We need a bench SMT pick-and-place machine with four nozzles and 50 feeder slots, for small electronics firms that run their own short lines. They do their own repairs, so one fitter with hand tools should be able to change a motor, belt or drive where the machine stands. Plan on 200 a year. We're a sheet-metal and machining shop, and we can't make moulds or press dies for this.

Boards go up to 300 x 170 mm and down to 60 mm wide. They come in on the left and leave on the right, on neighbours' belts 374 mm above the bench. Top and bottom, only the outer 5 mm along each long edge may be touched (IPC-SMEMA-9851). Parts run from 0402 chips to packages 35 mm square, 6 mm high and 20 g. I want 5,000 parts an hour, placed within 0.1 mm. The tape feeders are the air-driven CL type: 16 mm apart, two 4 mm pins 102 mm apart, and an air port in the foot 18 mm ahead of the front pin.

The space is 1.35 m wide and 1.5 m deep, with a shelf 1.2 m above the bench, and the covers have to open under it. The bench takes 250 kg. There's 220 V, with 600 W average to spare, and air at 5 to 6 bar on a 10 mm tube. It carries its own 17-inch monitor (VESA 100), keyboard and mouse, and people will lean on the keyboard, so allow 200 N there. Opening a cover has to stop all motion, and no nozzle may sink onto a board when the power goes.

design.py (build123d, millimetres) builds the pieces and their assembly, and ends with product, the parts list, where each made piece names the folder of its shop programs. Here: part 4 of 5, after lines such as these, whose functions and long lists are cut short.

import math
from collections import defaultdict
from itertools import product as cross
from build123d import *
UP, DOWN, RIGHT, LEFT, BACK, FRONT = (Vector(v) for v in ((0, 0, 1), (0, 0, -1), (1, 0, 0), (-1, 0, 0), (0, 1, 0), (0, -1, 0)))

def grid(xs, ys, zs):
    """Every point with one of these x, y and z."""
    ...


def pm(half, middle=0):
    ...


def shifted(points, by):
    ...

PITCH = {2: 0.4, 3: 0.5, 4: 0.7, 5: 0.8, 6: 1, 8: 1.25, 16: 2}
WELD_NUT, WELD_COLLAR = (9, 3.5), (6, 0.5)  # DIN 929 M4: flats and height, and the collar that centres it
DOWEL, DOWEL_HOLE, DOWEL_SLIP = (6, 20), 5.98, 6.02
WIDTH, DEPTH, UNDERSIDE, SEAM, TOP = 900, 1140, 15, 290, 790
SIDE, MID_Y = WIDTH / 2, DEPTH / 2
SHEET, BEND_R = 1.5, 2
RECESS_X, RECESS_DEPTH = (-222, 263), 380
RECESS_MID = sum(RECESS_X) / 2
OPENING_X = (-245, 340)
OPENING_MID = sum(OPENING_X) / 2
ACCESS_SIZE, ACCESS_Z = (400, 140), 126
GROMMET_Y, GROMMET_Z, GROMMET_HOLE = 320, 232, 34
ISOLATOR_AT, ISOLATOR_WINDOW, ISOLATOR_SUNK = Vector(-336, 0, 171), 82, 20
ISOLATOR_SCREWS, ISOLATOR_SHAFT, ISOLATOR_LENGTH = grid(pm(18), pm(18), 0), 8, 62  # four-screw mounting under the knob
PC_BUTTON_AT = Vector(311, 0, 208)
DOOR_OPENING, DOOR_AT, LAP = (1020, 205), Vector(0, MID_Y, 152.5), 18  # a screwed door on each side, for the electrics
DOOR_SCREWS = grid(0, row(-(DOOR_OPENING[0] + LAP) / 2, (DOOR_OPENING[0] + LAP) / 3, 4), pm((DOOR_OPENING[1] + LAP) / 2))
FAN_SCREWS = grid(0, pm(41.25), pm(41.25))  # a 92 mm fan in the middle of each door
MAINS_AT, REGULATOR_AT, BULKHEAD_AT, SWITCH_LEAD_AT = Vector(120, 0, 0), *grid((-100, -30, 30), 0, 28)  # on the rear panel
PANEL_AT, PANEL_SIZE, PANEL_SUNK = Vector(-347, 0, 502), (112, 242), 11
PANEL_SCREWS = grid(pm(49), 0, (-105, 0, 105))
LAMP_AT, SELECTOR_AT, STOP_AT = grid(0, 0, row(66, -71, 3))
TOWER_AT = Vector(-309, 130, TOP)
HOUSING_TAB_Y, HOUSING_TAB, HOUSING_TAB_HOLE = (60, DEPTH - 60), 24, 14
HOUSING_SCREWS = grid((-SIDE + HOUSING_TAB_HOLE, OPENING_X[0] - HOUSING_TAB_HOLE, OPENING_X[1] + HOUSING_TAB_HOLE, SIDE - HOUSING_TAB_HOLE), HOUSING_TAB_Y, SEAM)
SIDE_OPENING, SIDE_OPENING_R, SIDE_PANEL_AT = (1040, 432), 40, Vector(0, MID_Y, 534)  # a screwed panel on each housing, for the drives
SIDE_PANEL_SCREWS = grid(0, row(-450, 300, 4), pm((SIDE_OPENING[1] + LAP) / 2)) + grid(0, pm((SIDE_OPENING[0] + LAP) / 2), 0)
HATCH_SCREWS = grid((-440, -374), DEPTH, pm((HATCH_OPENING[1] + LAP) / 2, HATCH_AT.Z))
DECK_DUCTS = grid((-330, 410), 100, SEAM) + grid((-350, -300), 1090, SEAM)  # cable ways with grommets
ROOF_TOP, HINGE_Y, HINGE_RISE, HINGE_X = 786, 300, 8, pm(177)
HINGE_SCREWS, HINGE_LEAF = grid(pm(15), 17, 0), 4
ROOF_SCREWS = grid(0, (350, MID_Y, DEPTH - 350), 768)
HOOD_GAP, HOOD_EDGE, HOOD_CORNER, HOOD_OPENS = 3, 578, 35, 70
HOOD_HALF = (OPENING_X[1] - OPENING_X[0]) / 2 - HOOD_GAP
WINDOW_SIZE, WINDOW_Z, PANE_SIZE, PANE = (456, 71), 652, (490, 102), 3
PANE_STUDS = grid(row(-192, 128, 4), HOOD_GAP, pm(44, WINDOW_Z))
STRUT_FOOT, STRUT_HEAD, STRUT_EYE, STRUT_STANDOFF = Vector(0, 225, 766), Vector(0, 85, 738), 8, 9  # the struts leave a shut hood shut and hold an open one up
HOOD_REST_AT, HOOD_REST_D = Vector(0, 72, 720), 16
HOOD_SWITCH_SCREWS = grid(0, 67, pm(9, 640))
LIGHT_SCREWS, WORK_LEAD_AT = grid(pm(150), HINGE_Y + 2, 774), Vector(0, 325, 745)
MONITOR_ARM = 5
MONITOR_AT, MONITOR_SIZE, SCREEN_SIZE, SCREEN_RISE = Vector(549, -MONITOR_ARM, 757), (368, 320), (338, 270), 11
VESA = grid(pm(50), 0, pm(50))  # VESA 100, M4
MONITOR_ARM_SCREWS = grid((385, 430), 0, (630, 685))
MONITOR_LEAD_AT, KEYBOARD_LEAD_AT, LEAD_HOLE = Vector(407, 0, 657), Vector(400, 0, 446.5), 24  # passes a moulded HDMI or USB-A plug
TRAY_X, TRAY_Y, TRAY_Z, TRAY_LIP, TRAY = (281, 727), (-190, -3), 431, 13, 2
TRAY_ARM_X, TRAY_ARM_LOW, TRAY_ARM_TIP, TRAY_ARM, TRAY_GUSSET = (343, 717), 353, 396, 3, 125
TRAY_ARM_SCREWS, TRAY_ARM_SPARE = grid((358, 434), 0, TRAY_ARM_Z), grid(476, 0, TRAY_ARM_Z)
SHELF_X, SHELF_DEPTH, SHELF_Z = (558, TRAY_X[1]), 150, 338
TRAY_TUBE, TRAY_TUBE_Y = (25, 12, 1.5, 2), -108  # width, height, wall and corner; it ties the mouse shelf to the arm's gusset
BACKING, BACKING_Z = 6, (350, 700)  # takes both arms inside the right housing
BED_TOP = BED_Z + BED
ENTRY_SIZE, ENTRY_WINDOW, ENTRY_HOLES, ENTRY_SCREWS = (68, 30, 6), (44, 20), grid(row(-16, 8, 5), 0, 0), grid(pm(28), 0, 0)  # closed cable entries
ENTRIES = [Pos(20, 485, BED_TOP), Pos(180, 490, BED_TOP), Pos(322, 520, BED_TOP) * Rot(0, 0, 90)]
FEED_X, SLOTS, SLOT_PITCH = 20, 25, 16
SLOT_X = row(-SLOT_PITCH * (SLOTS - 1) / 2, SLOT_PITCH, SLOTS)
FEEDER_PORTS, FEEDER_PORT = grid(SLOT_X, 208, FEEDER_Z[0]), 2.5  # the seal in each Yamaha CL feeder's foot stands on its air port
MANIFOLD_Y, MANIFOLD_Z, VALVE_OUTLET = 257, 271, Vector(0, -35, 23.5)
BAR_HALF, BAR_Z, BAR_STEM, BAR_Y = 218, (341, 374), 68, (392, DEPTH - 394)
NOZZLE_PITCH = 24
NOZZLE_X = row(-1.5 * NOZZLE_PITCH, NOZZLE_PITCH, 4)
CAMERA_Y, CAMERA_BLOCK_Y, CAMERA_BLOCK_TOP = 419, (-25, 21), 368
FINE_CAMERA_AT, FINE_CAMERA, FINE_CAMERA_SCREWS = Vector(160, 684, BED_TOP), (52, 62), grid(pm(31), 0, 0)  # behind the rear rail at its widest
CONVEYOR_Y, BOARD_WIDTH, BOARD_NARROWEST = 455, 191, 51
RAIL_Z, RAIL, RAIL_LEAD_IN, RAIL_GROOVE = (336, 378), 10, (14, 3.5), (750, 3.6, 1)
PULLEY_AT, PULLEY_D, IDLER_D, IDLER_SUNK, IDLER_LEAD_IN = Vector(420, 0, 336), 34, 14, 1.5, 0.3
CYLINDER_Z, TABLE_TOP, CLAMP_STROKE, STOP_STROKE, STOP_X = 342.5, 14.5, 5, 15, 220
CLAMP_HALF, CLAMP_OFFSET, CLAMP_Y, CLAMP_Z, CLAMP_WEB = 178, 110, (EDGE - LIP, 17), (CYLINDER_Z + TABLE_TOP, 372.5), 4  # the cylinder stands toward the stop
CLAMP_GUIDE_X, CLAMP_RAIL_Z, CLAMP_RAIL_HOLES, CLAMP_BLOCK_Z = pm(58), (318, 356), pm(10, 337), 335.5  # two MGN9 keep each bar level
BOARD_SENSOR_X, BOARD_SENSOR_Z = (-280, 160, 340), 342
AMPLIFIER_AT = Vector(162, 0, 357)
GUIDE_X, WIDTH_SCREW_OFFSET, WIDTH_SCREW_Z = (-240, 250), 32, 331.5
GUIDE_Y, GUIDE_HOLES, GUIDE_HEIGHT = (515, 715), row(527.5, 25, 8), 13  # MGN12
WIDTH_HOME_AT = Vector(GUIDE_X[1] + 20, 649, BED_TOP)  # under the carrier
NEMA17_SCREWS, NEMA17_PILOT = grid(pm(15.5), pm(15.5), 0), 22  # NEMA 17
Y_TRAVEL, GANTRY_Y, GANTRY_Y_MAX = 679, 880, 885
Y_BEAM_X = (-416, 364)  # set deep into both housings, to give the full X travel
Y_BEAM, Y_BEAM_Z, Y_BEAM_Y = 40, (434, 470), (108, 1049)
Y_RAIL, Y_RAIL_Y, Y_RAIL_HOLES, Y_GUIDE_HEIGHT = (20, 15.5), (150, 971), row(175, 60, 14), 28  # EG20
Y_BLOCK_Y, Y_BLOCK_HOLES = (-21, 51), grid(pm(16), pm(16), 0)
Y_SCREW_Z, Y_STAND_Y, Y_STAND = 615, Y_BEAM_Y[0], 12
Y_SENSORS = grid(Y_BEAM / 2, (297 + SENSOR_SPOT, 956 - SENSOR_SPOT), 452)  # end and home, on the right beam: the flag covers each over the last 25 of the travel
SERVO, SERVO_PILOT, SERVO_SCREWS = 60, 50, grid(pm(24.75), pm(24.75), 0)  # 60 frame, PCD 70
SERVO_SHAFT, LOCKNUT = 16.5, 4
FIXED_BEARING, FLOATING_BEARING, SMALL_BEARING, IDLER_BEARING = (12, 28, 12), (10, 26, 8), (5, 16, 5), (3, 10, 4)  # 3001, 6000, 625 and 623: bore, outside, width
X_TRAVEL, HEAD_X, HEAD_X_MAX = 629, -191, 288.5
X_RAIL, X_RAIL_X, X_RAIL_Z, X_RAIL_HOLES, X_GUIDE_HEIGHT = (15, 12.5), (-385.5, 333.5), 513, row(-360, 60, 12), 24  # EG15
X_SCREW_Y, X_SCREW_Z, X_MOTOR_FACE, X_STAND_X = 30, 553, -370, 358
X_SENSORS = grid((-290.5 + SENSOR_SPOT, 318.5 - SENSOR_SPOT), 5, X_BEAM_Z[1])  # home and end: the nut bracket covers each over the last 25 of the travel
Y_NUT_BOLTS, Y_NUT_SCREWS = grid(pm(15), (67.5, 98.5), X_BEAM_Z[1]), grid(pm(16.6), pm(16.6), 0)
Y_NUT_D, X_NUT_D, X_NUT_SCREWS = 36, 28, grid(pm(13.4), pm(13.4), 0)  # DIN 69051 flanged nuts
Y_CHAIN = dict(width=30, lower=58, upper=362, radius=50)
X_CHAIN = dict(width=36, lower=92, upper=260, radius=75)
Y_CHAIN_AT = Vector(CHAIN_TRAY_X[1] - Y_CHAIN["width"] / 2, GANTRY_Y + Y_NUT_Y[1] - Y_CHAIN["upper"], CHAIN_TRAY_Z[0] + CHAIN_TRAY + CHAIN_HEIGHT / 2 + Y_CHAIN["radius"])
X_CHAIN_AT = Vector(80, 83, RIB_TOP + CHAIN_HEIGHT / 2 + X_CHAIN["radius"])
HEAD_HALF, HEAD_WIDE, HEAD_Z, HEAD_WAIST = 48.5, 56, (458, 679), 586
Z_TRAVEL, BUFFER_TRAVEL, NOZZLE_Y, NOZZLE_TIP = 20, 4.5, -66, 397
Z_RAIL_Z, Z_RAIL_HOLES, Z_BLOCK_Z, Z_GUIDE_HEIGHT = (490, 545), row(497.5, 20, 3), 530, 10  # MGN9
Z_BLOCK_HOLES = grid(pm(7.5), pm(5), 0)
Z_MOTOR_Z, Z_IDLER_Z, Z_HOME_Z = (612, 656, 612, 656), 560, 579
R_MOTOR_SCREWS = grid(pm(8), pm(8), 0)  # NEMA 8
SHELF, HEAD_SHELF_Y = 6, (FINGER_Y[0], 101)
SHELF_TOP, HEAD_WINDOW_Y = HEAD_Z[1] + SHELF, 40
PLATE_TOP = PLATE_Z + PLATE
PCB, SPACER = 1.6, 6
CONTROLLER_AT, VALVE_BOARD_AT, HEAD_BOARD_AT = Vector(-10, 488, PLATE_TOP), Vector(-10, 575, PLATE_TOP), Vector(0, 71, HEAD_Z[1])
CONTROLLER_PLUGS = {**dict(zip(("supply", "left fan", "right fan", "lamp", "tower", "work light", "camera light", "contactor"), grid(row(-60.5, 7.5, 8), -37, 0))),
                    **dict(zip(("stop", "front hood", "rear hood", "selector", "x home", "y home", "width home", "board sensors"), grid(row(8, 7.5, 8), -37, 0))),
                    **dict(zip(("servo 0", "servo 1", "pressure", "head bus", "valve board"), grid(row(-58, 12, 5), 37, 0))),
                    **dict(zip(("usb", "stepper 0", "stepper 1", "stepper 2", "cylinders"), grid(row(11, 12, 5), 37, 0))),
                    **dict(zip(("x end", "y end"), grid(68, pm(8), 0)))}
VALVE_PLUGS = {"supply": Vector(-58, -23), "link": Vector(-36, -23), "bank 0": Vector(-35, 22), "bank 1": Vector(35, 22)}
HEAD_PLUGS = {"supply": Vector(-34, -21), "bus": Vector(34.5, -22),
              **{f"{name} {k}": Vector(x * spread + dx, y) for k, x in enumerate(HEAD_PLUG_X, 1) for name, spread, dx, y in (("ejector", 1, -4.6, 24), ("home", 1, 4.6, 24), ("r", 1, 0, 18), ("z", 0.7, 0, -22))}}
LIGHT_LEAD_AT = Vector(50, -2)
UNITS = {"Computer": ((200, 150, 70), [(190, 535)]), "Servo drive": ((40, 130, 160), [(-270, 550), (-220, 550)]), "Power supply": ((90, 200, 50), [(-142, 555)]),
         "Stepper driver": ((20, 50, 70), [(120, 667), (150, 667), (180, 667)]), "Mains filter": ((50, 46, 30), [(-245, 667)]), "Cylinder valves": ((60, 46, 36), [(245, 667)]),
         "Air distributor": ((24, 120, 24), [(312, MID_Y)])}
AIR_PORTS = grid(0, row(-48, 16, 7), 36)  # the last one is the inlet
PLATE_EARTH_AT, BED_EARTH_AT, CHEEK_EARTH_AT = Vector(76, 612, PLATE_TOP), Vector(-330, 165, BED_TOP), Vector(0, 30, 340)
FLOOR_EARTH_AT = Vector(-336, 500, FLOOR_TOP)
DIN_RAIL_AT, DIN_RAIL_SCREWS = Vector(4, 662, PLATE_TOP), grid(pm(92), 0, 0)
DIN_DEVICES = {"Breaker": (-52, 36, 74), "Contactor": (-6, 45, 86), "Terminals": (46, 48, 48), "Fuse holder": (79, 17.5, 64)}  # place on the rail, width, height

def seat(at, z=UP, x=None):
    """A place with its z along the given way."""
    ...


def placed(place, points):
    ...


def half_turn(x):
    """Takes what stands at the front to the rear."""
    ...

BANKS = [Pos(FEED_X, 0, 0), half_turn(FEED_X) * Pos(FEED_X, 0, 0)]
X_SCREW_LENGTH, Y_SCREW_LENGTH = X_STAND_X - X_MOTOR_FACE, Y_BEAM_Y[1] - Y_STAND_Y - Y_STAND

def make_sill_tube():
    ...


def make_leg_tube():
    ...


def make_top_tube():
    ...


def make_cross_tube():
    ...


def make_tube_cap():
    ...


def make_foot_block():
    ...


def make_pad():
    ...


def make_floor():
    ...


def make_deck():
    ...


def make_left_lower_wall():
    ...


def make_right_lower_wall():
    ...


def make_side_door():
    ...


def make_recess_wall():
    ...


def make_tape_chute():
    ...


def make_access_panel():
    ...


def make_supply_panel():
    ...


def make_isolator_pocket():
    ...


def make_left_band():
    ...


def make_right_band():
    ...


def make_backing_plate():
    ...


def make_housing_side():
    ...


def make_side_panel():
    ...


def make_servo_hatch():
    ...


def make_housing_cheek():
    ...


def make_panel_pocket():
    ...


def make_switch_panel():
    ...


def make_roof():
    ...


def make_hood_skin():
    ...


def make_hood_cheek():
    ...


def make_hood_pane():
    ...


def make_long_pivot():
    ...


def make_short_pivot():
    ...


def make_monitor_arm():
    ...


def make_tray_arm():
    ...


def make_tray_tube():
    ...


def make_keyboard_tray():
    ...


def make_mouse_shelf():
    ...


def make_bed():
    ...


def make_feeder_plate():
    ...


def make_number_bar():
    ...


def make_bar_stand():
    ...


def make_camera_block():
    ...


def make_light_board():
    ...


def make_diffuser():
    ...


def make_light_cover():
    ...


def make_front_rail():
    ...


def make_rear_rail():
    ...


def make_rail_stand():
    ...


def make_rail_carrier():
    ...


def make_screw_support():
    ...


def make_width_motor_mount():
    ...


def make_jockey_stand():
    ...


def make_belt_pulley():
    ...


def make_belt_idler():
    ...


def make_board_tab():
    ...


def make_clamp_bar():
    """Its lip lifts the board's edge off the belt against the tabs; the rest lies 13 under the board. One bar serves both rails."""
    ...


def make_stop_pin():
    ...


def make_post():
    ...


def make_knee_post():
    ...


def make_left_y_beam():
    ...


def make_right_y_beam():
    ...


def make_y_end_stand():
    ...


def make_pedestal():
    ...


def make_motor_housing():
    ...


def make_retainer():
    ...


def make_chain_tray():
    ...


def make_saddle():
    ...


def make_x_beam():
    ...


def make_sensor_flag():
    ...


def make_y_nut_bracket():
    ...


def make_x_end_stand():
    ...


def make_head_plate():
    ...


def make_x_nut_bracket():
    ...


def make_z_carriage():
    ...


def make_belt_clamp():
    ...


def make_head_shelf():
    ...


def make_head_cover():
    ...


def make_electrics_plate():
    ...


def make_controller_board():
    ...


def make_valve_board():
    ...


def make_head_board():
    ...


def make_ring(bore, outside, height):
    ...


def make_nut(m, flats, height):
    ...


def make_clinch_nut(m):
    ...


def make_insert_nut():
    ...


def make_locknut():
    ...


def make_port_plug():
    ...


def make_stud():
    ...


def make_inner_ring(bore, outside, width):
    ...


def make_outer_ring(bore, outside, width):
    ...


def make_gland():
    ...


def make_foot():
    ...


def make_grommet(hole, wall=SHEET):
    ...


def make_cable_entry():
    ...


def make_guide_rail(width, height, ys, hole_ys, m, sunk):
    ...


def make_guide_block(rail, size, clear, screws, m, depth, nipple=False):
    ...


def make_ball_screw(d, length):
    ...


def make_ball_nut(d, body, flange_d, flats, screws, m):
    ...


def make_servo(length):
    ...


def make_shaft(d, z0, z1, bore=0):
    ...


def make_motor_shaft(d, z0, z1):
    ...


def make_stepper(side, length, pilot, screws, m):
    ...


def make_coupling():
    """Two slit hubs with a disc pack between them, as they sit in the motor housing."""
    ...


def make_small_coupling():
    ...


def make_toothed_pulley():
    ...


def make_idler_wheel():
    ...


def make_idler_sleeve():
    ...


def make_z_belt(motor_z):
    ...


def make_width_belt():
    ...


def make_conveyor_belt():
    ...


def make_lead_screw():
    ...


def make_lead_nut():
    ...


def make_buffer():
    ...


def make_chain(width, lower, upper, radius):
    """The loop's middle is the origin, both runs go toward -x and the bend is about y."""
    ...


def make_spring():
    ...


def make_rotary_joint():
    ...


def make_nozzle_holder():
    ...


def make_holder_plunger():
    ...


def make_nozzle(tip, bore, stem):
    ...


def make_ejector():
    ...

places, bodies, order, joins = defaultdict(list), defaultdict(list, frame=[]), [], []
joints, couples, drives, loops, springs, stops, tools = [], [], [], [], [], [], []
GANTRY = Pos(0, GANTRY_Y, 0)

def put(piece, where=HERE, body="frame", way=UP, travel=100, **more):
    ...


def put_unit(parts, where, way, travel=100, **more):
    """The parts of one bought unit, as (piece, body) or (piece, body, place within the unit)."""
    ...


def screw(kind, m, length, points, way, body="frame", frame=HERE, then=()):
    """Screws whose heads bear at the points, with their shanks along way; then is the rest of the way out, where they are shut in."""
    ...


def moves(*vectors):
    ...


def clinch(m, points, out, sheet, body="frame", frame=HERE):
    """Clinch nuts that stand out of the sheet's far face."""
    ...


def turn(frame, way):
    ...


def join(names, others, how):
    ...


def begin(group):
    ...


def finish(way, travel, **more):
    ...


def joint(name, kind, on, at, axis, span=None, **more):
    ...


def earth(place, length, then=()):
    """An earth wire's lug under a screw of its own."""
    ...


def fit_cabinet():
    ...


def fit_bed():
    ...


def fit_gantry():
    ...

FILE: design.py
def fit_housings():
    for side, inward, outer_x, inner_x in (("Left", RIGHT, -SIDE, OPENING_X[0]), ("Right", LEFT, SIDE, OPENING_X[1])):
        facing = lambda x, way: Pos(x, 0, 0) if way.X > 0 else half_turn(x) * Pos(x, 0, 0)
        begin(f"{side} housing")
        band = put(f"{side} band")
        if side == "Left":
            begin("panel pocket")
            pocket = put("Panel pocket", Pos(PANEL_AT))
            clinch(3, shifted(PANEL_SCREWS, PANEL_AT + BACK * (PANEL_SUNK + SHEET)), BACK, pocket)
            finish(BACK, 30)
            join(pocket, band, "weld")
            clinch(4, shifted(HATCH_SCREWS, FRONT * SHEET), FRONT, band)
        else:
            backing = put("Backing plate", Pos(0, SHEET, 0), way=BACK, travel=30)
        begin(f"{side} side")
        outer = put("Housing side", facing(outer_x, inward))
        clinch(4, shifted(SIDE_PANEL_SCREWS, SIDE_PANEL_AT + RIGHT * SHEET), RIGHT, outer, frame=facing(outer_x, inward))
        finish(-inward, 40)
        join(outer, band, "weld")
        frame = facing(inner_x, -inward)
        begin(f"{side} cheek")
        cheek = put("Housing cheek", frame)
        join(cheek, band, "weld")
        both = lambda p: [p + RIGHT * SHEET, Vector(SHEET, DEPTH - p.Y, p.Z)]
        clinch(4, shifted(ROOF_SCREWS, RIGHT * SHEET) + both(HOOD_REST_AT), RIGHT, cheek, frame=frame)
        earth_seat = seat(CHEEK_EARTH_AT + RIGHT * (inner_x - inward.X * SHEET), -inward, UP * inward.X)
        join(put("Weld nut", earth_seat, way=-inward, travel=10), cheek, "weld")
        clinch(5, both(STRUT_FOOT), RIGHT, cheek, frame=frame)
        clinch(3, shifted(HOOD_SWITCH_SCREWS, RIGHT * SHEET), RIGHT, cheek, frame=frame)
        finish(inward, 40)
        if side == "Right":
            join(backing, [band, outer, cheek], "weld")
        earth(earth_seat * Pos(0, 0, WELD_NUT[1]), 6, [-inward * 30, DOWN * 100])
        put("Hood switch", frame * seat(sum(HOOD_SWITCH_SCREWS, Vector()) / 2, LEFT, BACK), way=inward, travel=30)
        screw("Button", 3, 14, shifted(HOOD_SWITCH_SCREWS, LEFT * 10), RIGHT, frame=frame)
        if side == "Left":
            panel = Pos(PANEL_AT + BACK * PANEL_SUNK)
            put("Switch panel", panel, way=FRONT)
            screw("Button", 3, 6, shifted(PANEL_SCREWS, FRONT * SHEET), BACK, frame=panel)
            for name, at in (("Power lamp", LAMP_AT), ("Light selector", SELECTOR_AT), ("Stop button", STOP_AT)):
                put(name, panel * seat(at + FRONT * SHEET, FRONT), way=FRONT, travel=40)
                put("Panel nut M22", panel * seat(at, BACK), way=BACK, travel=50)
            tiers = [("Tower ring", 68), ("Tower green", 74), ("Tower amber", 116), ("Tower ring", 158), ("Tower red", 164), ("Tower cap", 204)]
            put_unit([("Tower base", "frame")] + [(name, "frame", Pos(0, 0, z)) for name, z in tiers], Pos(TOWER_AT), UP, 30)
            put("Panel nut M16", seat(TOWER_AT + DOWN * SHEET, DOWN), way=DOWN, travel=20)
            put("Small grommet", seat(WORK_LEAD_AT + RIGHT * inner_x, inward), way=inward, travel=10)
        else:
            put("Long grommet", [seat(p, FRONT) for p in (MONITOR_LEAD_AT, KEYBOARD_LEAD_AT)], way=FRONT, travel=10)
        finish(None, 0, **moves(-inward * (HOUSING_TAB + 1), UP * 520))
    for p in HOUSING_SCREWS:
        screw("Cap", 5, 8, [p + UP * SHEET], DOWN, then=[UP * 70, RIGHT * (math.copysign(SIDE + 20, p.X) - p.X)])
    middle = Pos(OPENING_MID, 0, 0)
    ends = [middle, half_turn(OPENING_MID) * middle]
    begin("roof")
    roof = put("Roof", middle)
    for end in ends:
        clinch(4, [p for x in HINGE_X for p in shifted(HINGE_SCREWS, (x, HINGE_Y, ROOF_TOP - SHEET))], DOWN, roof, frame=end)
    put("Work light", middle * Pos(0, LIGHT_SCREWS[0].Y + SHEET, LIGHT_SCREWS[0].Z), way=DOWN, travel=40)
    screw("Button", 3, 6, LIGHT_SCREWS, BACK, frame=middle)
    finish(UP, 60)
    for x, out in zip(OPENING_X, (LEFT, RIGHT)):
        screw("Button", 4, 6, shifted(ROOF_SCREWS, RIGHT * x - out * SHEET), out, then=[-out * 20, DOWN * 30, FRONT * 850])
    fit_hood("rear hood", ends[1], [DOWN * 12, FRONT * 1100])
    fit_hood("front hood", ends[0], [DOWN * 230, FRONT * 330])


def fit_hood(hood, frame, way_out):
    sides, wall = (LEFT, RIGHT), HOOD_HALF + HOOD_GAP
    rests = []
    for out in sides:
        rests.append(put("Hood rest", frame * seat(HOOD_REST_AT + out * wall, -out), way=turn(frame, -out), travel=20))
        screw("Button", 4, 8, [HOOD_REST_AT + out * (wall - 4)], out, frame=frame)
    begin(hood)
    skin = put("Hood skin", frame, hood)
    cheeks = [put("Hood cheek", frame * Pos(out * (HOOD_HALF - SHEET / 2)), hood, turn(frame, out), 20) for out in sides]
    join(cheeks, skin, "weld")
    for out, cheek in zip(sides, cheeks):
        clinch(5, [STRUT_HEAD + out * HOOD_HALF], out, cheek, hood, frame)
    leaf_screws = [Vector(x + p.X, HINGE_Y - p.Y, ROOF_TOP) for x in HINGE_X for p in HINGE_SCREWS]
    clinch(4, shifted(leaf_screws, DOWN * SHEET), DOWN, skin, hood, frame)
    join(put("Stud", [frame * seat(p, BACK) for p in PANE_STUDS], hood, turn(frame, FRONT), 15), skin, "press")
    put("Hood pane", frame * Pos(0, HOOD_GAP + SHEET, 0), hood, turn(frame, BACK), 15)
    put("Insert nut M3", [frame * seat(p + BACK * (SHEET + PANE), BACK) for p in PANE_STUDS], hood, turn(frame, BACK), 10)
    finish(UP, 240)
    for x in HINGE_X:
        put_unit([("Fixed leaf", "frame"), ("Moving leaf", hood)], frame * Pos(x, HINGE_Y, ROOF_TOP + HINGE_RISE), UP, 20)
    screw("Button", 4, 8, shifted(leaf_screws, UP * HINGE_LEAF), DOWN, hood, frame)
    screw("Button", 4, 8, [p for x in HINGE_X for p in shifted(HINGE_SCREWS, (x, HINGE_Y, ROOF_TOP + HINGE_LEAF))], DOWN, frame=frame)
    axis = turn(frame, LEFT)
    for side, out in zip(("left", "right"), sides):
        tube, rod, eye = f"{hood} {side} strut", f"{hood} {side} rod", out * (wall - STRUT_STANDOFF - STRUT_EYE / 2 - 0.1)
        away = [turn(frame, -out) * 50, *way_out]
        put("Long pivot", frame * seat(STRUT_FOOT + out * wall, -out), **moves(*away))
        put("Short pivot", frame * seat(STRUT_HEAD + out * (HOOD_HALF - SHEET), -out), hood, **moves(*away))
        foot, head = placed(frame, [STRUT_FOOT + eye, STRUT_HEAD + eye])
        strut = put_unit([("Strut tube", tube), ("Strut rod", rod)], seat(foot, head - foot, RIGHT), None, **moves(*away))
        end = out * (wall - STRUT_STANDOFF - STRUT_EYE - 0.2)
        screw("Button", 5, 25, [STRUT_FOOT + end], out, frame=frame, then=away)
        screw("Button", 5, 16, [STRUT_HEAD + end], out, hood, frame, away)
        joint(tube, "hinge", "frame", foot, axis)
        joint(rod, "slide", tube, head, (head - foot).normalized())
        loops.append({"between": [rod, hood], "at": tuple(head), "axis": tuple(axis)})
    joint(hood, "hinge", "frame", placed(frame, [Vector(0, HINGE_Y, ROOF_TOP + HINGE_RISE)])[0], axis, (0, HOOD_OPENS), holds_by=strut)  # gas pressure holds it open, against the struts' own ends
    stops.append({"joint": hood, "at": 0, "between": [cheeks[0], rests[0]]})


def fit_console():
    put("Monitor arm", way=FRONT)
    screw("Button", 5, 12, shifted(MONITOR_ARM_SCREWS, FRONT * MONITOR_ARM), BACK)
    put_unit([("Monitor", "frame"), ("Screen", "frame")], seat(MONITOR_AT, FRONT), FRONT)
    screw("Button", 4, 12, shifted(VESA, (MONITOR_AT.X, 0, MONITOR_AT.Z)), FRONT)
    begin("tray")
    tray = put("Keyboard tray")
    arm = put("Tray arm", way=DOWN)
    shelf = put("Mouse shelf", way=DOWN)
    join(arm, [tray, shelf], "weld")
    join(shelf, tray, "weld")
    join(put("Tray tube", seat((TRAY_ARM_X[0] + TRAY_ARM, TRAY_TUBE_Y, TRAY_Z - TRAY_TUBE[1] / 2), RIGHT, FRONT), way=DOWN), [tray, arm, shelf], "weld")
    finish(FRONT, 60)
    screw("Button", 5, 12, shifted(TRAY_ARM_SCREWS, FRONT * TRAY_ARM), BACK)
    join(put("Keyboard", Pos(sum(TRAY_X) / 2, TRAY_Y[0] + 5, TRAY_Z + TRAY), travel=60), tray, "rests")
    spot = Vector(sum(SHELF_X) / 2, TRAY_Y[1] - SHELF_DEPTH / 2, SHELF_Z + SHEET)
    pad = put("Mouse pad", Pos(spot), way=FRONT, travel=200)
    join(pad, shelf, "rests")
    join(put("Mouse", Pos(spot + Vector(-14, -25, 3)), way=FRONT, travel=200), pad, "rests")


def fit_doors():
    """Doors and side panels go on last, when everything behind them is wired and set."""
    for side, wall in (("left", Pos(-SIDE, 0, 0)), ("right", half_turn(0) * Pos(-SIDE, 0, 0))):
        door, panel, out = wall * Pos(DOOR_AT), wall * Pos(SIDE_PANEL_AT), turn(wall, LEFT)
        begin(f"{side} door")
        put("Side door", door)
        put("Fan", door * seat(Vector(), RIGHT), way=-out, travel=30)
        screw("Button", 4, 10, shifted(FAN_SCREWS, LEFT * SHEET), RIGHT, frame=door)
        finish(out, 40)
        screw("Button", 4, 6, shifted(DOOR_SCREWS, LEFT * SHEET), RIGHT, frame=door)
        put("Side panel", panel, way=out, travel=20)
        screw("Button", 4, 6, shifted(SIDE_PANEL_SCREWS, LEFT * SHEET), RIGHT, frame=panel)
    put("Servo hatch", way=BACK, travel=20)
    screw("Button", 4, 6, shifted(HATCH_SCREWS, BACK * SHEET), FRONT)


def assemble():
    joint("gantry", "slide", "frame", (Y_BEAM_X[0], GANTRY_Y, Y_BEAM_Z[1] + 10), BACK, (GANTRY_Y_MAX - Y_TRAVEL - GANTRY_Y, GANTRY_Y_MAX - GANTRY_Y))
    joint("head", "slide", "gantry", (HEAD_X, GANTRY_Y - 8, X_RAIL_Z), RIGHT, (HEAD_X_MAX - X_TRAVEL - HEAD_X, HEAD_X_MAX - HEAD_X))
    fit_cabinet()
    fit_bed()
    fit_gantry()
    fit_housings()
    fit_console()
    fit_doors()


def copies(piece, shape):
    return [place * shape for place in places[piece]]

MILD, DC01, ALU, STAINLESS, HARD = "mild steel S235", "steel DC01", "aluminium 6061-T6", "stainless steel 304", "bearing steel 100Cr6"
WHITE, BLACK, ANODISED = "#e6e7ee paint", "#15141c paint", "#1b1b1f anodised aluminium"
SCREW_STANDARD = {"Cap": "ISO4762", "Button": "ISO7380", "Flat": "ISO10642", "Set": "ISO4026"}


def made(folder, material, finish):
    return {"folder": folder, "material": material, "finish": finish}


def bought(name, material, finish, grams, threads=None, **more):
    return {"bought": name, "material": material, "finish": finish, "grams": grams, **({"threads": threads} if threads else {}), **more}


def female(m, points, way, depth, pitch=None):
    return [{"male": False, "d": m, "pitch": pitch or PITCH[m], "from": tuple(p), "to": tuple(p + way * depth)} for p in points]


def male(m, start, end, pitch):
    return [{"male": True, "d": m, "pitch": pitch, "from": tuple(start), "to": tuple(end)}]


# Supply rails
#   220 V, 10 A: cord > terminals > isolator > breaker C10 > filter > computer (60 W), 24 V supply and contactor.
#   220 V switched, 4 A: contactor > X and Y servo drives (1.5 mm2); each drive feeds its servo, reads its encoder and reports its alarm to the controller.
#   24 V, 14.6 A: supply > controller (2 A fuse; 1 A: lamp, tower, lights, fans, the X and Y home and end sensors, width and board sensors, stop circuit).
#   24 V switched, 10 A: contactor's third pole > 10 A fuse > three stepper drivers (belts, width; 1.5 A a phase, 1 A from the rail), the valve board (3 A fuse; four valves at a time, 0.2 A)
#     and, through both chains, the head board (6 A).
#   Head board > four Z motors with their own drivers and encoders (a 3 A fuse to each pair), four R motors (0.6 A; 2 A fuse), eight ejector valves and four Z home sensors (0.75 A fuse);
#     RS-485 links it and the Z motors to the controller.
#   5 V USB: computer > six cameras, controller, keyboard and mouse. 12 V and HDMI: computer > monitor.
#   Stop circuit, 0.3 A: 24 V > stop button > both hood switches > contactor coil, both servo drives' safe-torque-off inputs and the three cylinder valves. When it opens, every motor
#     and valve is dead, the valves vent, and the drives' dynamic brakes stop X and Y; the computer stays on. The contactor's mirror contact shows the controller a welded pole.
#     No axis has a holding brake. A home or end sensor that is met too fast starts a quick stop, which takes 13 of its 25.
#   Air, 6 bar: 10 mm inlet > filter regulator > distributor > both feeder manifolds, the cylinder valves and the head's ejectors; the pressure switch reports to the controller.
#     Each feeder valve > 4 mm tube > elbow > its slot's port in the feeder plate.
#   Earth: terminals > electrics plate, lower cabinet, bed and both upper housings; each servo by a core of its lead.
# A cable of 4 mm or more holds all the cores of its load. Ties hold the cables at both ends of each chain
POWER, SIGNAL, AIR, EARTH = "black rubber", "#55585c rubber", "#2a6ad0 plastic", "#9ab82a rubber"


def lay_cables():
    cables, loom = [], 222

    def cable(d, finish, *route):
        """Straight runs between the points, with round corners; a body's name holds for the points after it."""
        body, points = "frame", []
        for item in route:
            if isinstance(item, str):
                body = item
            else:
                points.append((body, Vector(item)))
        runs = [b - a for (_, a), (_, b) in zip(points, points[1:])]
        room = [run.length / (1 if k in (0, len(runs) - 1) else 2) - 0.2 for k, run in enumerate(runs)]
        through = [(*points[0], runs[0])]
        for k, (body, corner) in enumerate(points[1:-1]):
            before, after = runs[k].normalized(), runs[k + 1].normalized()
            back = min(3.5 * d * math.tan(math.radians(before.get_angle(after)) / 2), room[k], room[k + 1])
            through += [(body, corner - before * back, before), (body, corner + after * back, after)] if back > 1 else [(body, corner, before + after)]
        through.append((*points[-1], runs[-1]))
        cables.append({"d": d, "finish": finish, "through": [[b, [round(v, 1) for v in p], [round(v, 3) for v in way.normalized()]] for b, p, way in through]})

    def unit(name, k=0, dx=0):
        (_, length, height), middles = UNITS[name]
        return Vector(middles[k][0] + dx, middles[k][1] + length / 2 - 7, PLATE_TOP + height + 6)

    def rise(p, z=loom):
        return [p, Vector(p.X, p.Y, z)]

    def link(d, finish, a, b):
        top = max(max(a.Z, b.Z) + 4 * d + 6, 130 + 2 * d)
        cable(d, finish, *rise(a, top), *rise(b, top)[::-1])

    def pod(x, y, z=loom):
        """From the middle of the cabinet along a column, under the frame's cross tubes."""
        return [(x, MID_Y + math.copysign(110, y - MID_Y), z), (x, y, z)]

    def chain(at, along, across, size, u, v, ends):
        """A lane through a drag chain, u across and v outward from its middle."""
        r, middle = size["radius"] + v, at + across * u
        bend = [middle + along * (r * math.sin(math.radians(a))) - UP * (r * math.cos(math.radians(a))) for a in range(0, 181, 15)]
        return [ends[0], bend[0] - along * size["lower"], *bend, ends[1], bend[-1] - along * size["upper"]]

    def duct(k, dx, dy, top=400):
        """Down through a grommet of the deck, and along its column."""
        x, y = DECK_DUCTS[k].X + dx, DECK_DUCTS[k].Y + dy
        return [(x, y, top), (x, y, loom), *pod(math.copysign(315, x) + dx, y + math.copysign(50, MID_Y - y))[::-1]]

    def entry(k, hole):
        """Down through one of the bed's cable entries."""
        return rise(placed(ENTRIES[k], ENTRY_HOLES)[hole] + UP * 17)

    breaker, contactor, terminal, fuse = (lambda dx, dy, x=x, h=h: DIN_RAIL_AT + Vector(x + dx, dy, 0.65 * h) for x, _, h in DIN_DEVICES.values())
    port = lambda k: AIR_PORTS[k] + Vector(*UNITS["Air distributor"][1][0], PLATE_TOP - 10)
    controller = lambda plug: CONTROLLER_AT + CONTROLLER_PLUGS[plug] + UP * (SPACER + PCB)
    valves = lambda plug: VALVE_BOARD_AT + VALVE_PLUGS[plug] + UP * (SPACER + PCB)
    computer = lambda dx: unit("Computer", 0, dx)
    gantry, head = (lambda x, y, z: Vector(x, GANTRY_Y + y, z)), (lambda x, y, z: Vector(HEAD_X + x, GANTRY_Y + y, z))
    panel = lambda p: Vector(RECESS_MID - p.X, DEPTH - RECESS_DEPTH, ACCESS_Z + p.Z)

    # Mains
    inlet, isolator = panel(MAINS_AT), ISOLATOR_AT + BACK * (ISOLATOR_SUNK + SHEET + ISOLATOR_LENGTH)
    cable(8, POWER, (inlet.X, DEPTH - 20, 4), (inlet.X, 930, 4), inlet + BACK * 90, inlet + FRONT * 60, *rise(terminal(-16, 30), inlet.Z)[::-1])
    for dx, end in ((-8, terminal(-16, -30)), (8, breaker(0, -30))):
        cable(6, POWER, isolator + RIGHT * dx, (isolator.X + dx, 130, isolator.Z), *pod(-310 + dx, 190)[::-1], *rise(end)[::-1])
    link(6, POWER, breaker(0, 30), unit("Mains filter", 0, 12))
    for dx, end in ((-16, unit("Power supply", 0, -34)), (-8, contactor(-14, 30)), (0, computer(90))):
        link(5, POWER, unit("Mains filter", 0, dx), end)
    for k in range(2):
        link(5, POWER, contactor(-14 + 7 * k, -30), unit("Servo drive", k, -12))
        link(4, SIGNAL, controller(f"servo {k}"), unit("Servo drive", k, -4))
    cable(3, EARTH, *rise(terminal(16, -30), 90), *rise(PLATE_EARTH_AT + Vector(0, -34, 2.6), 90)[::-1], PLATE_EARTH_AT + Vector(0, -15, 2.6))
    cable(3, EARTH, BED_EARTH_AT + Vector(0, -15, 2.6), *duct(0, 3, 8, BED_TOP + 2.6), *rise(terminal(8, -30))[::-1])
    lug = FLOOR_EARTH_AT + Vector(0, 15, WELD_NUT[1] + 2.6)
    cable(3, EARTH, lug, *rise(lug + BACK * 25), *rise(terminal(8, 30))[::-1])

    # 24 V and signals in the cabinet
    for dx, end in ((-16, controller("supply")), (16, contactor(14, 30))):
        link(4, POWER, unit("Power supply", 0, dx), end)
    link(4, POWER, contactor(14, -30), fuse(0, 30))
    link(4, POWER, fuse(4, -34), valves("supply"))
    for k in range(3):
        link(4, POWER, fuse(4 * k - 4, -30), unit("Stepper driver", k, -4))
        link(4, SIGNAL, controller(f"stepper {k}"), unit("Stepper driver", k))
    for a, b in ((computer(-90), controller("usb")), (controller("valve board"), valves("link")), (controller("cylinders"), unit("Cylinder valves", 0, -24)), (controller("contactor"), contactor(0, -30))):
        link(4, SIGNAL, a, b)
    for side in (-1, 1):
        cable(4, POWER, (side * (SIDE - 25), MID_Y - 40, DOOR_AT.Z + 30), (side * 320, MID_Y - 40, DOOR_AT.Z + 30), (side * 300, 450, loom - 5), *rise(controller("left fan" if side < 0 else "right fan"))[::-1])

    # Switch panel, tower, hood switches, light and console
    for k, (plug, at) in enumerate((("lamp", LAMP_AT), ("selector", SELECTOR_AT), ("stop", STOP_AT))):
        end = PANEL_AT + at + BACK * (PANEL_SUNK + 46)
        cable(4, SIGNAL, end, end + BACK * 24, *duct(0, 5 * k - 9, -6, 390), *rise(controller(plug))[::-1])
    cable(4, SIGNAL, TOWER_AT + UP * 10, TOWER_AT + DOWN * 30, *duct(0, 8, 0, 735), *rise(controller("tower"))[::-1])
    lead = WORK_LEAD_AT + RIGHT * OPENING_X[0]
    cable(4, SIGNAL, (OPENING_MID - 190, 312, LIGHT_SCREWS[0].Z), (-175, 312, LIGHT_SCREWS[0].Z), lead + RIGHT * 35, lead + LEFT * 40, (-290, 100, lead.Z), *duct(0, 2, 0, 690), *rise(controller("work light"))[::-1])
    switch = sum(HOOD_SWITCH_SCREWS, Vector()) / 2 + BACK * 10
    cable(4, SIGNAL, (OPENING_X[0] + 5, DEPTH - switch.Y, switch.Z), (OPENING_X[0] + 5, DEPTH - 100, switch.Z), (-290, DEPTH - 100, switch.Z), *duct(3, 0, -8, 560), *rise(controller("rear hood"))[::-1])
    cable(4, SIGNAL, switch + RIGHT * (OPENING_X[1] - 5), (OPENING_X[1] - 5, 100, switch.Z), *duct(1, 9, 0, switch.Z), *rise(controller("front hood"))[::-1])
    lead = MONITOR_LEAD_AT
    cable(6, POWER, (400, -37, 606), (400, -16, 606), (352, -24, 606), (346, -24, 640), (366, -20, lead.Z), lead + FRONT * 20, lead + BACK * 60, *duct(1, -8, 0, 600), *rise(computer(74))[::-1])
    z = KEYBOARD_LEAD_AT.Z
    for dx, start in ((-2, [(470, -45, z), (470, -25, z), (398, -25, z)]), (2, [(626, -80, 366), (620, 6, 366), (620, 6, z), (610, -20, z), (402, -20, z)])):
        cable(4, POWER, *start, KEYBOARD_LEAD_AT + Vector(dx, 80, 0), *duct(1, 2 + dx, 7), *rise(computer(58 + 3 * dx))[::-1])
    cable(4, SIGNAL, PC_BUTTON_AT + BACK * 20, (PC_BUTTON_AT.X, 450, PC_BUTTON_AT.Z), *rise(computer(40), PC_BUTTON_AT.Z)[::-1])
    for x, way in ((OPENING_X[0] - 6, duct(0, -5, 5, 330)), (OPENING_X[1] + 6, duct(1, -2, -8, 330))):
        lug = CHEEK_EARTH_AT + Vector(x, 15, 0)
        cable(3, EARTH, lug, lug + BACK * 25, *way, *rise(terminal(0, -30))[::-1])

    # Y servo, and everything that goes through the chains
    socket = lambda dx: Vector(Y_BEAM_X[0] + dx, Y_BEAM_Y[1] + 72, Y_SCREW_Z + SERVO / 2 + 8)
    for d, finish, dx in ((6, POWER, -5), (5, SIGNAL, 5)):
        cable(d, finish, *rise(socket(dx), 690), *duct(3, dx, 3, 690), *rise(unit("Servo drive", 0, 8 + dx))[::-1])

    def to_gantry(source, u, v, down_to):
        """Up beside the Y servo, along the tray, through the chain, and down behind the X beam."""
        x, low, high = Y_CHAIN_AT.X + u, Y_CHAIN_AT.Z - Y_CHAIN["radius"] - v, Y_CHAIN_AT.Z + Y_CHAIN["radius"] + v
        return [*rise(source), *duct(2, u, v, low)[::-1], (x, DECK_DUCTS[2].Y + v, low), *chain(Y_CHAIN_AT, FRONT, RIGHT, Y_CHAIN, u, v, ("frame", "gantry")),
                gantry(x, 111 + v, high), gantry(u - 372, 111 + v, high), gantry(u - 372, 111 + v, down_to)]

    lane_low, lane_z = pm(X_CHAIN["radius"], X_CHAIN_AT.Z)

    def to_head(u, turn_at):
        return [gantry(-320, X_CHAIN_AT.Y + u, lane_low), *chain(GANTRY.position + X_CHAIN_AT, RIGHT, BACK, X_CHAIN, u, 0, ("gantry", "head")), head(turn_at, X_CHAIN_AT.Y + u, lane_z)]

    servo_top = X_SCREW_Z + SERVO / 2 + 4
    for d, finish, u, dy, z in ((6, POWER, -8, -6, servo_top), (5, SIGNAL, 0, 6, servo_top + 7)):
        end = gantry(X_MOTOR_FACE - 45.5, X_SCREW_Y + dy, servo_top)
        cable(d, finish, *to_gantry(unit("Servo drive", 1, 8 + dy), u, 4, z + 30), gantry(-388, 115, z), gantry(-388, X_SCREW_Y + dy, z), end + RIGHT * 12, end)
    for plug, p, way, u, v, y in (("x home", X_SENSORS[0], 1, 8, 4, 56), ("x end", X_SENSORS[1], -1, -4, 0.5, 59)):
        x, z = p.X + 5 * way, p.Z + 3
        cable(2.5, SIGNAL, *to_gantry(controller(plug), u, v, z + 8), gantry(-312, 70, z), gantry(-308, y, z), gantry(x + 12 * way, y, z), gantry(x + 12 * way, p.Y, z), gantry(x, p.Y, z + 3))

    def into(plug, z):
        """Up into a plug of the head board, which hangs face down."""
        x, y = HEAD_PLUGS[plug].X, HEAD_BOARD_AT.Y - HEAD_PLUGS[plug].Y
        return [head(x, y, z), head(x, y, HEAD_Z[1] - SPACER - PCB)]

    behind = lambda x, z: [head(x, HEAD_SHELF_Y[1] + 7, lane_z), head(x, HEAD_SHELF_Y[1] + 7, z)]
    cable(6, POWER, *to_gantry(fuse(0, -34), -8, -3, lane_low), *to_head(1, -11), *behind(-11, 636), *into("supply", 636))
    cable(2.5, SIGNAL, *to_gantry(controller("head bus"), 4, 0.5, lane_low), *to_head(8, -5), *behind(-5, 624), *into("bus", 624))
    cable(4, SIGNAL, *to_gantry(computer(24), 0, -3, lane_low), *to_head(13, 0), *behind(0, 582), head(24, 80, 582), head(24, -5, 582), head(0, -5, 582), head(0, -5, 532), head(0, -18, 526), head(0, -18, 492))
    stack = head(NOZZLE_X[-1] + NOZZLE_PITCH / 2, 8, SHELF_TOP + 7)
    cable(6, AIR, *to_gantry(port(4), 8, -3, lane_low), *to_head(-9, -20), head(-20, 55, lane_z), head(72, 55, lane_z), stack + RIGHT * 24, stack + LEFT * 5)

    # Head
    for k, (x, z) in enumerate(zip(NOZZLE_X, Z_MOTOR_Z), 1):
        down = lambda plug, z, high=713: [head(HEAD_PLUGS[plug].X, 39, high), head(HEAD_PLUGS[plug].X, 39, z), *into(plug, z)]
        cable(4, POWER, "head", head(x, 34, z - 12), head(x, 56, z - 12), *into(f"z {k}", z - 12))
        over = lambda dx, y, z: [head(x + dx, y, z), head(x + dx, y, 713), head(x + dx, 14, 713)]
        cable(4, POWER, f"z{k}", head(x + 7, NOZZLE_Y - 10, 506), head(x + 7, -86, 506), head(x + 7, -86, 560), "head", *over(7, -82, 640), *down(f"r {k}", 650))
        cable(1.5, SIGNAL, "head", head(x, -36, Z_HOME_Z + 18), head(x, -36, 602), head(x - 10, -38, 604), head(x - 11, -51, 606), *over(-11, -66, 640), *down(f"home {k}", 658))
        cable(4, SIGNAL, "head", head(x, 22, SHELF_TOP + 20), head(x, 29, SHELF_TOP + 22), *down(f"ejector {k}", 656, SHELF_TOP + 20))
        cable(4, POWER, f"z{k}", head(x, NOZZLE_Y, 526), head(x, NOZZLE_Y, 548), "head", head(x, -77, 575), head(x, -77, SHELF_TOP + 8), head(x, -25, SHELF_TOP + 8))

    # Bed: motors, cameras, sensors, cylinders and feeder banks
    low, over, motor = BED_TOP + 6, BED_TOP + 17, PULLEY_AT + LEFT * 21
    cable(4, POWER, motor + BACK * 425, (330, 425, motor.Z), (326, 438, over), *entry(2, 0), *rise(unit("Stepper driver", 0, 4))[::-1])
    cable(4, POWER, "width", motor + BACK * 676, (326, 676, motor.Z), (326, 662, over), "frame", (326, 600, over), *entry(2, 4), *rise(unit("Stepper driver", 1, 4))[::-1])
    cable(4, POWER, (303, 801, WIDTH_SCREW_Z), (316, 801, WIDTH_SCREW_Z), (312, 740, low), (312, 580, low), (312, 560, over), (312, 536, over), *entry(2, 3), *rise(unit("Stepper driver", 2, 4))[::-1])
    for k, x in enumerate(NOZZLE_X):
        way = entry(0, k)
        cable(4, SIGNAL, (FEED_X + x, CAMERA_Y - 4, 325), (FEED_X + x, CAMERA_Y - 4, low), (FEED_X + x / 2, CAMERA_Y + 8, low), (way[0].X, 448, low), (way[0].X, 464, over), *way, *rise(computer(-70 + 12 * k))[::-1])
    way = entry(0, 4)
    cable(4, POWER, *rise(LIGHT_LEAD_AT + Vector(FEED_X, CAMERA_Y, CAMERA_BLOCK_TOP + 1), low), (FEED_X + 26, CAMERA_Y + 6, low), (FEED_X + 24, 448, low), (way[0].X, 464, over), *way, *rise(controller("camera light"))[::-1])
    cable(4, SIGNAL, FINE_CAMERA_AT + DOWN * 62, FINE_CAMERA_AT + DOWN * 100, *rise(computer(-10), BED_TOP - 100)[::-1])
    amplifier = AMPLIFIER_AT + Vector(FEED_X, BAR_Y[0] - 5, -17.5)
    for k, x in enumerate(BOARD_SENSOR_X):
        end, lane = amplifier + RIGHT * (4 * k - 6), CONVEYOR_Y + 9
        cable(2, POWER, (x, lane, BOARD_SENSOR_Z - 8), (x, lane, low - 2), (end.X, lane, low - 2), (end.X, 412, low - 2), (end.X, 400, 330), *rise(end, 330)[::-1])
    cable(4, SIGNAL, *rise(amplifier + RIGHT * 7, 330), (amplifier.X + 7, 436, over), *entry(1, 3), *rise(controller("board sensors"))[::-1])
    end = WIDTH_HOME_AT + Vector(0, -5, 7)
    cable(4, SIGNAL, end, end + Vector(0, -20, -4), (end.X, 508, BED_TOP + 3), (230, 508, low + 4), (186, 508, over), *entry(1, 2), *rise(controller("width home"))[::-1])
    for plug, p, way, hole in (("y end", Y_SENSORS[0], 1, 1), ("y home", Y_SENSORS[1], -1, 2)):
        x, y, goal = Y_BEAM_X[1] + p.X + 4, p.Y + 17 * way, entry(2, hole)
        near = goal[0].Y - 45 * way
        cable(4, SIGNAL, (x, p.Y + 5 * way, p.Z), (x, y, p.Z), (x, y, low), (x, MID_Y - 190 * way, low), (334, MID_Y - 150 * way, low), (334, near - 20 * way, low), (334, near, over), (334, goal[0].Y - 8 * way, over),
              *goal, *rise(controller(plug))[::-1])
    clamp, under = FEED_X + CLAMP_OFFSET, CYLINDER_Z - 10
    for k, (hole, start) in enumerate(((0, [*rise(Vector(clamp, CONVEYOR_Y + 12, under), 322), (clamp + 26, 478, over)]),
                                       (4, [(STOP_X, CONVEYOR_Y + 20, over), (STOP_X, 490, over)]),
                                       (1, ["width", *rise(Vector(clamp, CONVEYOR_Y + BOARD_WIDTH - 12, under), 322), "frame", (172, 540, 324)]))):
        cable(4, AIR, *start, *entry(1, hole), *rise(unit("Cylinder valves", 0, -14 + 8 * k))[::-1])
    link(6, AIR, port(5), unit("Cylinder valves", 0, 20))
    outlet, air, lead = panel(REGULATOR_AT) + Vector(-36, 24.5, 0), panel(BULKHEAD_AT), panel(SWITCH_LEAD_AT)
    cable(4, SIGNAL, *rise(panel(REGULATOR_AT) + Vector(0, 55, -19), 110), (lead.X, lead.Y + 70, 110), lead + BACK * 70, lead + FRONT * 60, *rise(controller("pressure"), lead.Z)[::-1])
    cable(8, AIR, outlet + RIGHT * 10, outlet + LEFT * 28, (outlet.X - 28, outlet.Y + 60, outlet.Z), (air.X, outlet.Y + 60, air.Z), air + FRONT * 60, *rise(port(6), air.Z)[::-1])
    cable(10, AIR, outlet + RIGHT * 62, outlet + RIGHT * 120, outlet + Vector(120, 200, 0), (outlet.X + 120, DEPTH - 100, 5), (outlet.X + 120, DEPTH - 20, 5))
    for k, bank in enumerate(BANKS):
        y = lambda depth: DEPTH - depth if k else depth
        for side, wall in zip((-1, 1), RECESS_X):
            hole = Vector(wall, y(GROMMET_Y), GROMMET_Z)
            cable(6, AIR, (FEED_X + side * 221, y(MANIFOLD_Y), MANIFOLD_Z), (wall - side * 6, y(MANIFOLD_Y), MANIFOLD_Z), (wall - side * 8, y(295), 262), hole + Vector(-side * 16, 0, 7), hole + Vector(side * 40, 0, 7), *pod(wall + side * 60, y(360))[::-1], *rise(port(2 * k + (side > 0)))[::-1])
        for p in FEEDER_PORTS:
            outlet = VALVE_OUTLET + Vector(p.X, MANIFOLD_Y, MANIFOLD_Z)
            cable(4, AIR, *placed(bank, [outlet + BACK * 4, Vector(p.X, p.Y + 4, outlet.Z)]))
        hole = Vector(RECESS_X[0], y(GROMMET_Y), GROMMET_Z - 5)
        cable(10, "#3a1418 rubber", (FEED_X + SLOT_X[-1], y(MANIFOLD_Y - 20), MANIFOLD_Z - 24), (FEED_X + SLOT_X[4], y(MANIFOLD_Y - 20), MANIFOLD_Z - 24), hole + RIGHT * 45, hole + LEFT * 75, (hole.X - 75, y(455), hole.Z), *rise(valves(f"bank {k}"), hole.Z)[::-1])
    return cables


def work_cycle():
    """A board comes in and is clamped; four parts are picked at the front bank, turned over the cameras and placed, the last after a look by the fine camera."""
    over = lambda x, y: {"head": x - HEAD_X, "gantry": y - NOZZLE_Y - GANTRY_Y}
    nozzles = lambda z, which=(1, 2, 3, 4): {f"z{k}": z for k in which}
    lift = RAIL_Z[1] - PCB - CLAMP_Z[1]
    return [{"move": {"front belt": 720, "rear belt": 720, "board stop": STOP_STROKE, **over(-130, 360)}, "seconds": 1.1},
            {"move": {"front clamp": lift, "rear clamp": lift, **nozzles(-Z_TRAVEL)}, "seconds": 0.35},
            {"move": nozzles(0), "seconds": 0.3},
            {"move": {**over(FEED_X, CAMERA_Y), "r1": 90, "r2": -90, "r3": 180, "r4": -180}, "seconds": 0.7},
            {"move": over(150, 520), "seconds": 0.5},
            {"move": nozzles(-18, (1, 2)), "seconds": 0.25},
            {"move": nozzles(0), "seconds": 0.25},
            {"move": over(FINE_CAMERA_AT.X - NOZZLE_X[3], FINE_CAMERA_AT.Y), "seconds": 0.4},
            {"move": over(-60, 600), "seconds": 0.5},
            {"move": nozzles(-18, (3, 4)), "seconds": 0.25},
            {"move": nozzles(0), "seconds": 0.25},
            {"move": {"head": 0, "gantry": 0, "front clamp": 0, "rear clamp": 0, "board stop": 0, "r1": 0, "r2": 0, "r3": 0, "r4": 0}, "seconds": 0.8},
            {"move": {"front belt": 1440, "rear belt": 1440, "width": -40}, "seconds": 0.8}]


if __name__ == "__main__":
    assemble()
    assembly = Compound(children=[
        *copies("Sill tube", make_sill_tube()),  # Sill tube
        *copies("Leg tube", make_leg_tube()),  # Leg tube
        *copies("Top tube", make_top_tube()),  # Top tube
        *copies("Cross tube", make_cross_tube()),  # Cross tube
        *copies("Foot block", make_foot_block()),  # Foot block
        *copies("Pad", make_pad()),  # Pad
        *copies("Floor", make_floor()),  # Floor
        *copies("Deck", make_deck()),  # Deck
        *copies("Left lower wall", make_left_lower_wall()),  # Left lower wall
        *copies("Right lower wall", make_right_lower_wall()),  # Right lower wall
        *copies("Side door", make_side_door()),  # Side door
        *copies("Recess wall", make_recess_wall()),  # Recess wall
        *copies("Tape chute", make_tape_chute()),  # Tape chute
        *copies("Access panel", make_access_panel()),  # Access panel
        *copies("Supply panel", make_supply_panel()),  # Supply panel
        *copies("Isolator pocket", make_isolator_pocket()),  # Isolator pocket
        *copies("Left band", make_left_band()),  # Left band
        *copies("Right band", make_right_band()),  # Right band
        *copies("Housing side", make_housing_side()),  # Housing side
        *copies("Side panel", make_side_panel()),  # Side panel
        *copies("Servo hatch", make_servo_hatch()),  # Servo hatch
        *copies("Housing cheek", make_housing_cheek()),  # Housing cheek
        *copies("Panel pocket", make_panel_pocket()),  # Panel pocket
        *copies("Roof", make_roof()),  # Roof
        *copies("Tray arm", make_tray_arm()),  # Tray arm
        *copies("Tray tube", make_tray_tube()),  # Tray tube
        *copies("Keyboard tray", make_keyboard_tray()),  # Keyboard tray
        *copies("Mouse shelf", make_mouse_shelf()),  # Mouse shelf
        *copies("Monitor arm", make_monitor_arm()),  # Monitor arm
        *copies("Tube cap", make_tube_cap()),  # Tube cap
        *copies("Backing plate", make_backing_plate()),  # Backing plate
        *copies("Switch panel", make_switch_panel()),  # Switch panel
        *copies("Hood skin", make_hood_skin()),  # Hood skin
        *copies("Hood cheek", make_hood_cheek()),  # Hood cheek
        *copies("Number bar", make_number_bar()),  # Number bar
        *copies("Chain tray", make_chain_tray()),  # Chain tray
        *copies("Jockey stand", make_jockey_stand()),  # Jockey stand
        *copies("Sensor flag", make_sensor_flag()),  # Sensor flag
        *copies("Hood pane", make_hood_pane()),  # Hood pane
        *copies("Diffuser", make_diffuser()),  # Diffuser
        *copies("Light cover", make_light_cover()),  # Light cover
        *copies("Long pivot", make_long_pivot()),  # Long pivot
        *copies("Short pivot", make_short_pivot()),  # Short pivot
        *copies("Belt pulley", make_belt_pulley()),  # Belt pulley
        *copies("Belt idler", make_belt_idler()),  # Belt idler
        *copies("Stop pin", make_stop_pin()),  # Stop pin
        *copies("Clamp bar", make_clamp_bar()),  # Clamp bar
        *copies("Bed", make_bed()),  # Bed
        *copies("Retainer", make_retainer()),  # Retainer
        *copies("Feeder plate", make_feeder_plate()),  # Feeder plate
        *copies("Bar stand", make_bar_stand()),  # Bar stand
        *copies("Camera block", make_camera_block()),  # Camera block
        *copies("Front rail", make_front_rail()),  # Front rail
        *copies("Rear rail", make_rear_rail()),  # Rear rail
        *copies("Rail stand", make_rail_stand()),  # Rail stand
        *copies("Rail carrier", make_rail_carrier()),  # Rail carrier
        *copies("Screw support", make_screw_support()),  # Screw support
        *copies("Width motor mount", make_width_motor_mount()),  # Width motor mount
        *copies("Post", make_post()),  # Post
        *copies("Knee post", make_knee_post()),  # Knee post
        *copies("Left Y beam", make_left_y_beam()),  # Left Y beam
        *copies("Right Y beam", make_right_y_beam()),  # Right Y beam
        *copies("Y end stand", make_y_end_stand()),  # Y end stand
        *copies("Pedestal", make_pedestal()),  # Pedestal
        *copies("Motor housing", make_motor_housing()),  # Motor housing
        *copies("Saddle", make_saddle()),  # Saddle
        *copies("X beam", make_x_beam()),  # X beam
        *copies("Y nut bracket", make_y_nut_bracket()),  # Y nut bracket
        *copies("X end stand", make_x_end_stand()),  # X end stand
        *copies("Head plate", make_head_plate()),  # Head plate
        *copies("X nut bracket", make_x_nut_bracket()),  # X nut bracket
        *copies("Z carriage", make_z_carriage()),  # Z carriage
        *copies("Head shelf", make_head_shelf()),  # Head shelf
        *copies("Board tab", make_board_tab()),  # Board tab
        *copies("Belt clamp", make_belt_clamp()),  # Belt clamp
        *copies("Head cover", make_head_cover()),  # Head cover
        *copies("Electrics plate", make_electrics_plate()),  # Electrics plate
        *copies("Light board", make_light_board()),  # Light board
        *copies("Controller board", make_controller_board()),  # Controller board
        *copies("Valve board", make_valve_board()),  # Valve board
        *copies("Head board", make_head_board()),  # Head board
        *copies("Clinch nut M3", make_clinch_nut(3)),  # Clinch nut M3
        *copies("Clinch nut M4", make_clinch_nut(4)),  # Clinch nut M4
        *copies("Clinch nut M5", make_clinch_nut(5)),  # Clinch nut M5
        *copies("Stud", make_stud()),  # Stud
        *copies("Nut M3", make_nut(3, 5.5, 2.4)),  # Nut M3
        *copies("Washer M3", make_ring(3.2, 7, 0.5)),  # Washer M3
        *copies("Insert nut M3", make_insert_nut()),  # Insert nut M3
        *copies("Dowel", make_shaft(DOWEL[0], 0, DOWEL[1])),  # Dowel
        *copies("Gland", make_gland()),  # Gland
        *copies("Locknut", make_locknut()),  # Locknut
        *copies("Port plug", make_port_plug()),  # Port plug
        *copies("Panel nut M16", make_nut(16, 20, 5)),  # Panel nut M16
        *copies("Panel nut M12", make_nut(12, 15, 3)),  # Panel nut M12
        *copies("Spacer 1", make_ring(3.2, 6, 1)),  # Spacer 1
        *copies("Spacer 3", make_ring(3.2, 6, 3)),  # Spacer 3
        *copies("Spacer 4", make_ring(3.2, 6, 4)),  # Spacer 4
        *copies("Spacer 6", make_ring(3.2, 6, 6)),  # Spacer 6
        *copies("Bearing 623 outer", make_outer_ring(*IDLER_BEARING)),  # Bearing 623 outer
        *copies("Bearing 623 inner", make_inner_ring(*IDLER_BEARING)),  # Bearing 623 inner
        *copies("Bearing 625 outer", make_outer_ring(*SMALL_BEARING)),  # Bearing 625 outer
        *copies("Bearing 625 inner", make_inner_ring(*SMALL_BEARING)),  # Bearing 625 inner
        *copies("Bearing 6000 outer", make_outer_ring(*FLOATING_BEARING)),  # Bearing 6000 outer
        *copies("Bearing 6000 inner", make_inner_ring(*FLOATING_BEARING)),  # Bearing 6000 inner
        *copies("Bearing 3001 outer", make_outer_ring(*FIXED_BEARING)),  # Bearing 3001 outer
        *copies("Bearing 3001 inner", make_inner_ring(*FIXED_BEARING)),  # Bearing 3001 inner
        *copies("Foot", make_foot()),  # Foot
        *copies("Large grommet", make_grommet(GROMMET_HOLE)),  # Large grommet
        *copies("Long grommet", make_grommet(LEAD_HOLE, SHEET + BACKING)),  # Long grommet
        *copies("Small grommet", make_grommet(14)),  # Small grommet
        *copies("Cable entry", make_cable_entry()),  # Cable entry
        *copies("Y rail", make_guide_rail(*Y_RAIL, Y_RAIL_Y, Y_RAIL_HOLES, 5, 8.5)),  # Y rail
        *copies("Y block", make_guide_block(Y_RAIL, (42, 69, Y_GUIDE_HEIGHT), 6, Y_BLOCK_HOLES, 5, 7, nipple=True)),  # Y block
        *copies("X rail", make_guide_rail(*X_RAIL, X_RAIL_X, X_RAIL_HOLES, 4, 5.3)),  # X rail
        *copies("X block", make_guide_block(X_RAIL, (34, 40, X_GUIDE_HEIGHT), 4.5, grid(pm(13), 0, 0), 4, 6)),  # X block
        *copies("Z rail", make_guide_rail(9, 6.5, Z_RAIL_Z, Z_RAIL_HOLES, 3, 3.5)),  # Z rail
        *copies("Z block", make_guide_block((9, 6.5), (20, 29, Z_GUIDE_HEIGHT), 2, Z_BLOCK_HOLES, 3, 3.5)),  # Z block

        *copies("Clamp rail", make_guide_rail(9, 6.5, CLAMP_RAIL_Z, CLAMP_RAIL_HOLES, 3, 3.5)),  # Clamp rail
        *copies("Clamp block", make_guide_block((9, 6.5), (20, 29, Z_GUIDE_HEIGHT), 2, Z_BLOCK_HOLES, 3, 3.5)),  # Clamp block
        *copies("Width rail", make_guide_rail(12, 8, GUIDE_Y, GUIDE_HOLES, 3, 4.5)),  # Width rail
        *copies("Width block", make_guide_block((12, 8), (27, 35, GUIDE_HEIGHT), 3, grid(pm(10), pm(7.5), 0), 3, 3.5)),  # Width block
        *copies("X ball screw", make_ball_screw(16, X_SCREW_LENGTH)),  # X ball screw
        *copies("X ball nut", make_ball_nut(16, X_NUT_D, 48, (48, 40), X_NUT_SCREWS, 4)),  # X ball nut
        *copies("X servo", make_servo(67.5)),  # X servo
        *copies("X servo shaft", make_shaft(14, -39, SERVO_SHAFT)),  # X servo shaft
        *copies("Y ball screw", make_ball_screw(20, Y_SCREW_LENGTH)),  # Y ball screw
        *copies("Y ball nut", make_ball_nut(20, Y_NUT_D, 58, (44, 58), Y_NUT_SCREWS, 5)),  # Y ball nut
        *copies("Y servo", make_servo(86)),  # Y servo
        *copies("Y servo shaft", make_shaft(14, -39, SERVO_SHAFT)),  # Y servo shaft
        *copies("Coupling", make_coupling()),  # Coupling
        *copies("Small coupling", make_small_coupling()),  # Small coupling
        *copies("Stepper", make_stepper(42.3, 40, NEMA17_PILOT, NEMA17_SCREWS, 3)),  # Stepper
        *copies("Stepper shaft", make_motor_shaft(5, -38, 24)),  # Stepper shaft
        *copies("Z motor", make_stepper(42.3, 58, NEMA17_PILOT, NEMA17_SCREWS, 3)),  # Z motor
        *copies("Z motor shaft", make_motor_shaft(5, -38, 24)),  # Z motor shaft
        *copies("R motor", make_stepper(20.3, 38, 15, R_MOTOR_SCREWS, 2)),  # R motor
        *copies("R shaft", make_shaft(5, -46, 16, 2.5)),  # R shaft
        *copies("Toothed pulley", make_toothed_pulley()),  # Toothed pulley
        *copies("Idler sleeve", make_idler_sleeve()),  # Idler sleeve
        *copies("Idler wheel", make_idler_wheel()),  # Idler wheel
        *copies("Short Z belt", make_z_belt(Z_MOTOR_Z[0])),  # Short Z belt
        *copies("Long Z belt", make_z_belt(Z_MOTOR_Z[1])),  # Long Z belt
        *copies("Width belt", make_width_belt()),  # Width belt
        *copies("Conveyor belt", make_conveyor_belt()),  # Conveyor belt
        *copies("Lead screw", make_lead_screw()),  # Lead screw
        *copies("Lead nut", make_lead_nut()),  # Lead nut
        *copies("Buffer", make_buffer()),  # Buffer
        *copies("X chain", make_chain(**X_CHAIN)),  # X chain
        *copies("Y chain", make_chain(**Y_CHAIN)),  # Y chain
        *copies("Z spring", make_spring()),  # Z spring
        *copies("Rotary joint", make_rotary_joint()),  # Rotary joint
        *copies("Nozzle holder", make_nozzle_holder()),  # Nozzle holder
        *copies("Holder plunger", make_holder_plunger()),  # Holder plunger
        *copies("Small nozzle", make_nozzle(0.7, 0.3, 3)),  # Small nozzle
        *copies("Large nozzle", make_nozzle(4.5, 3.2, 5)),  # Large nozzle
        *copies("Ejector", make_ejector()),  # Ejector
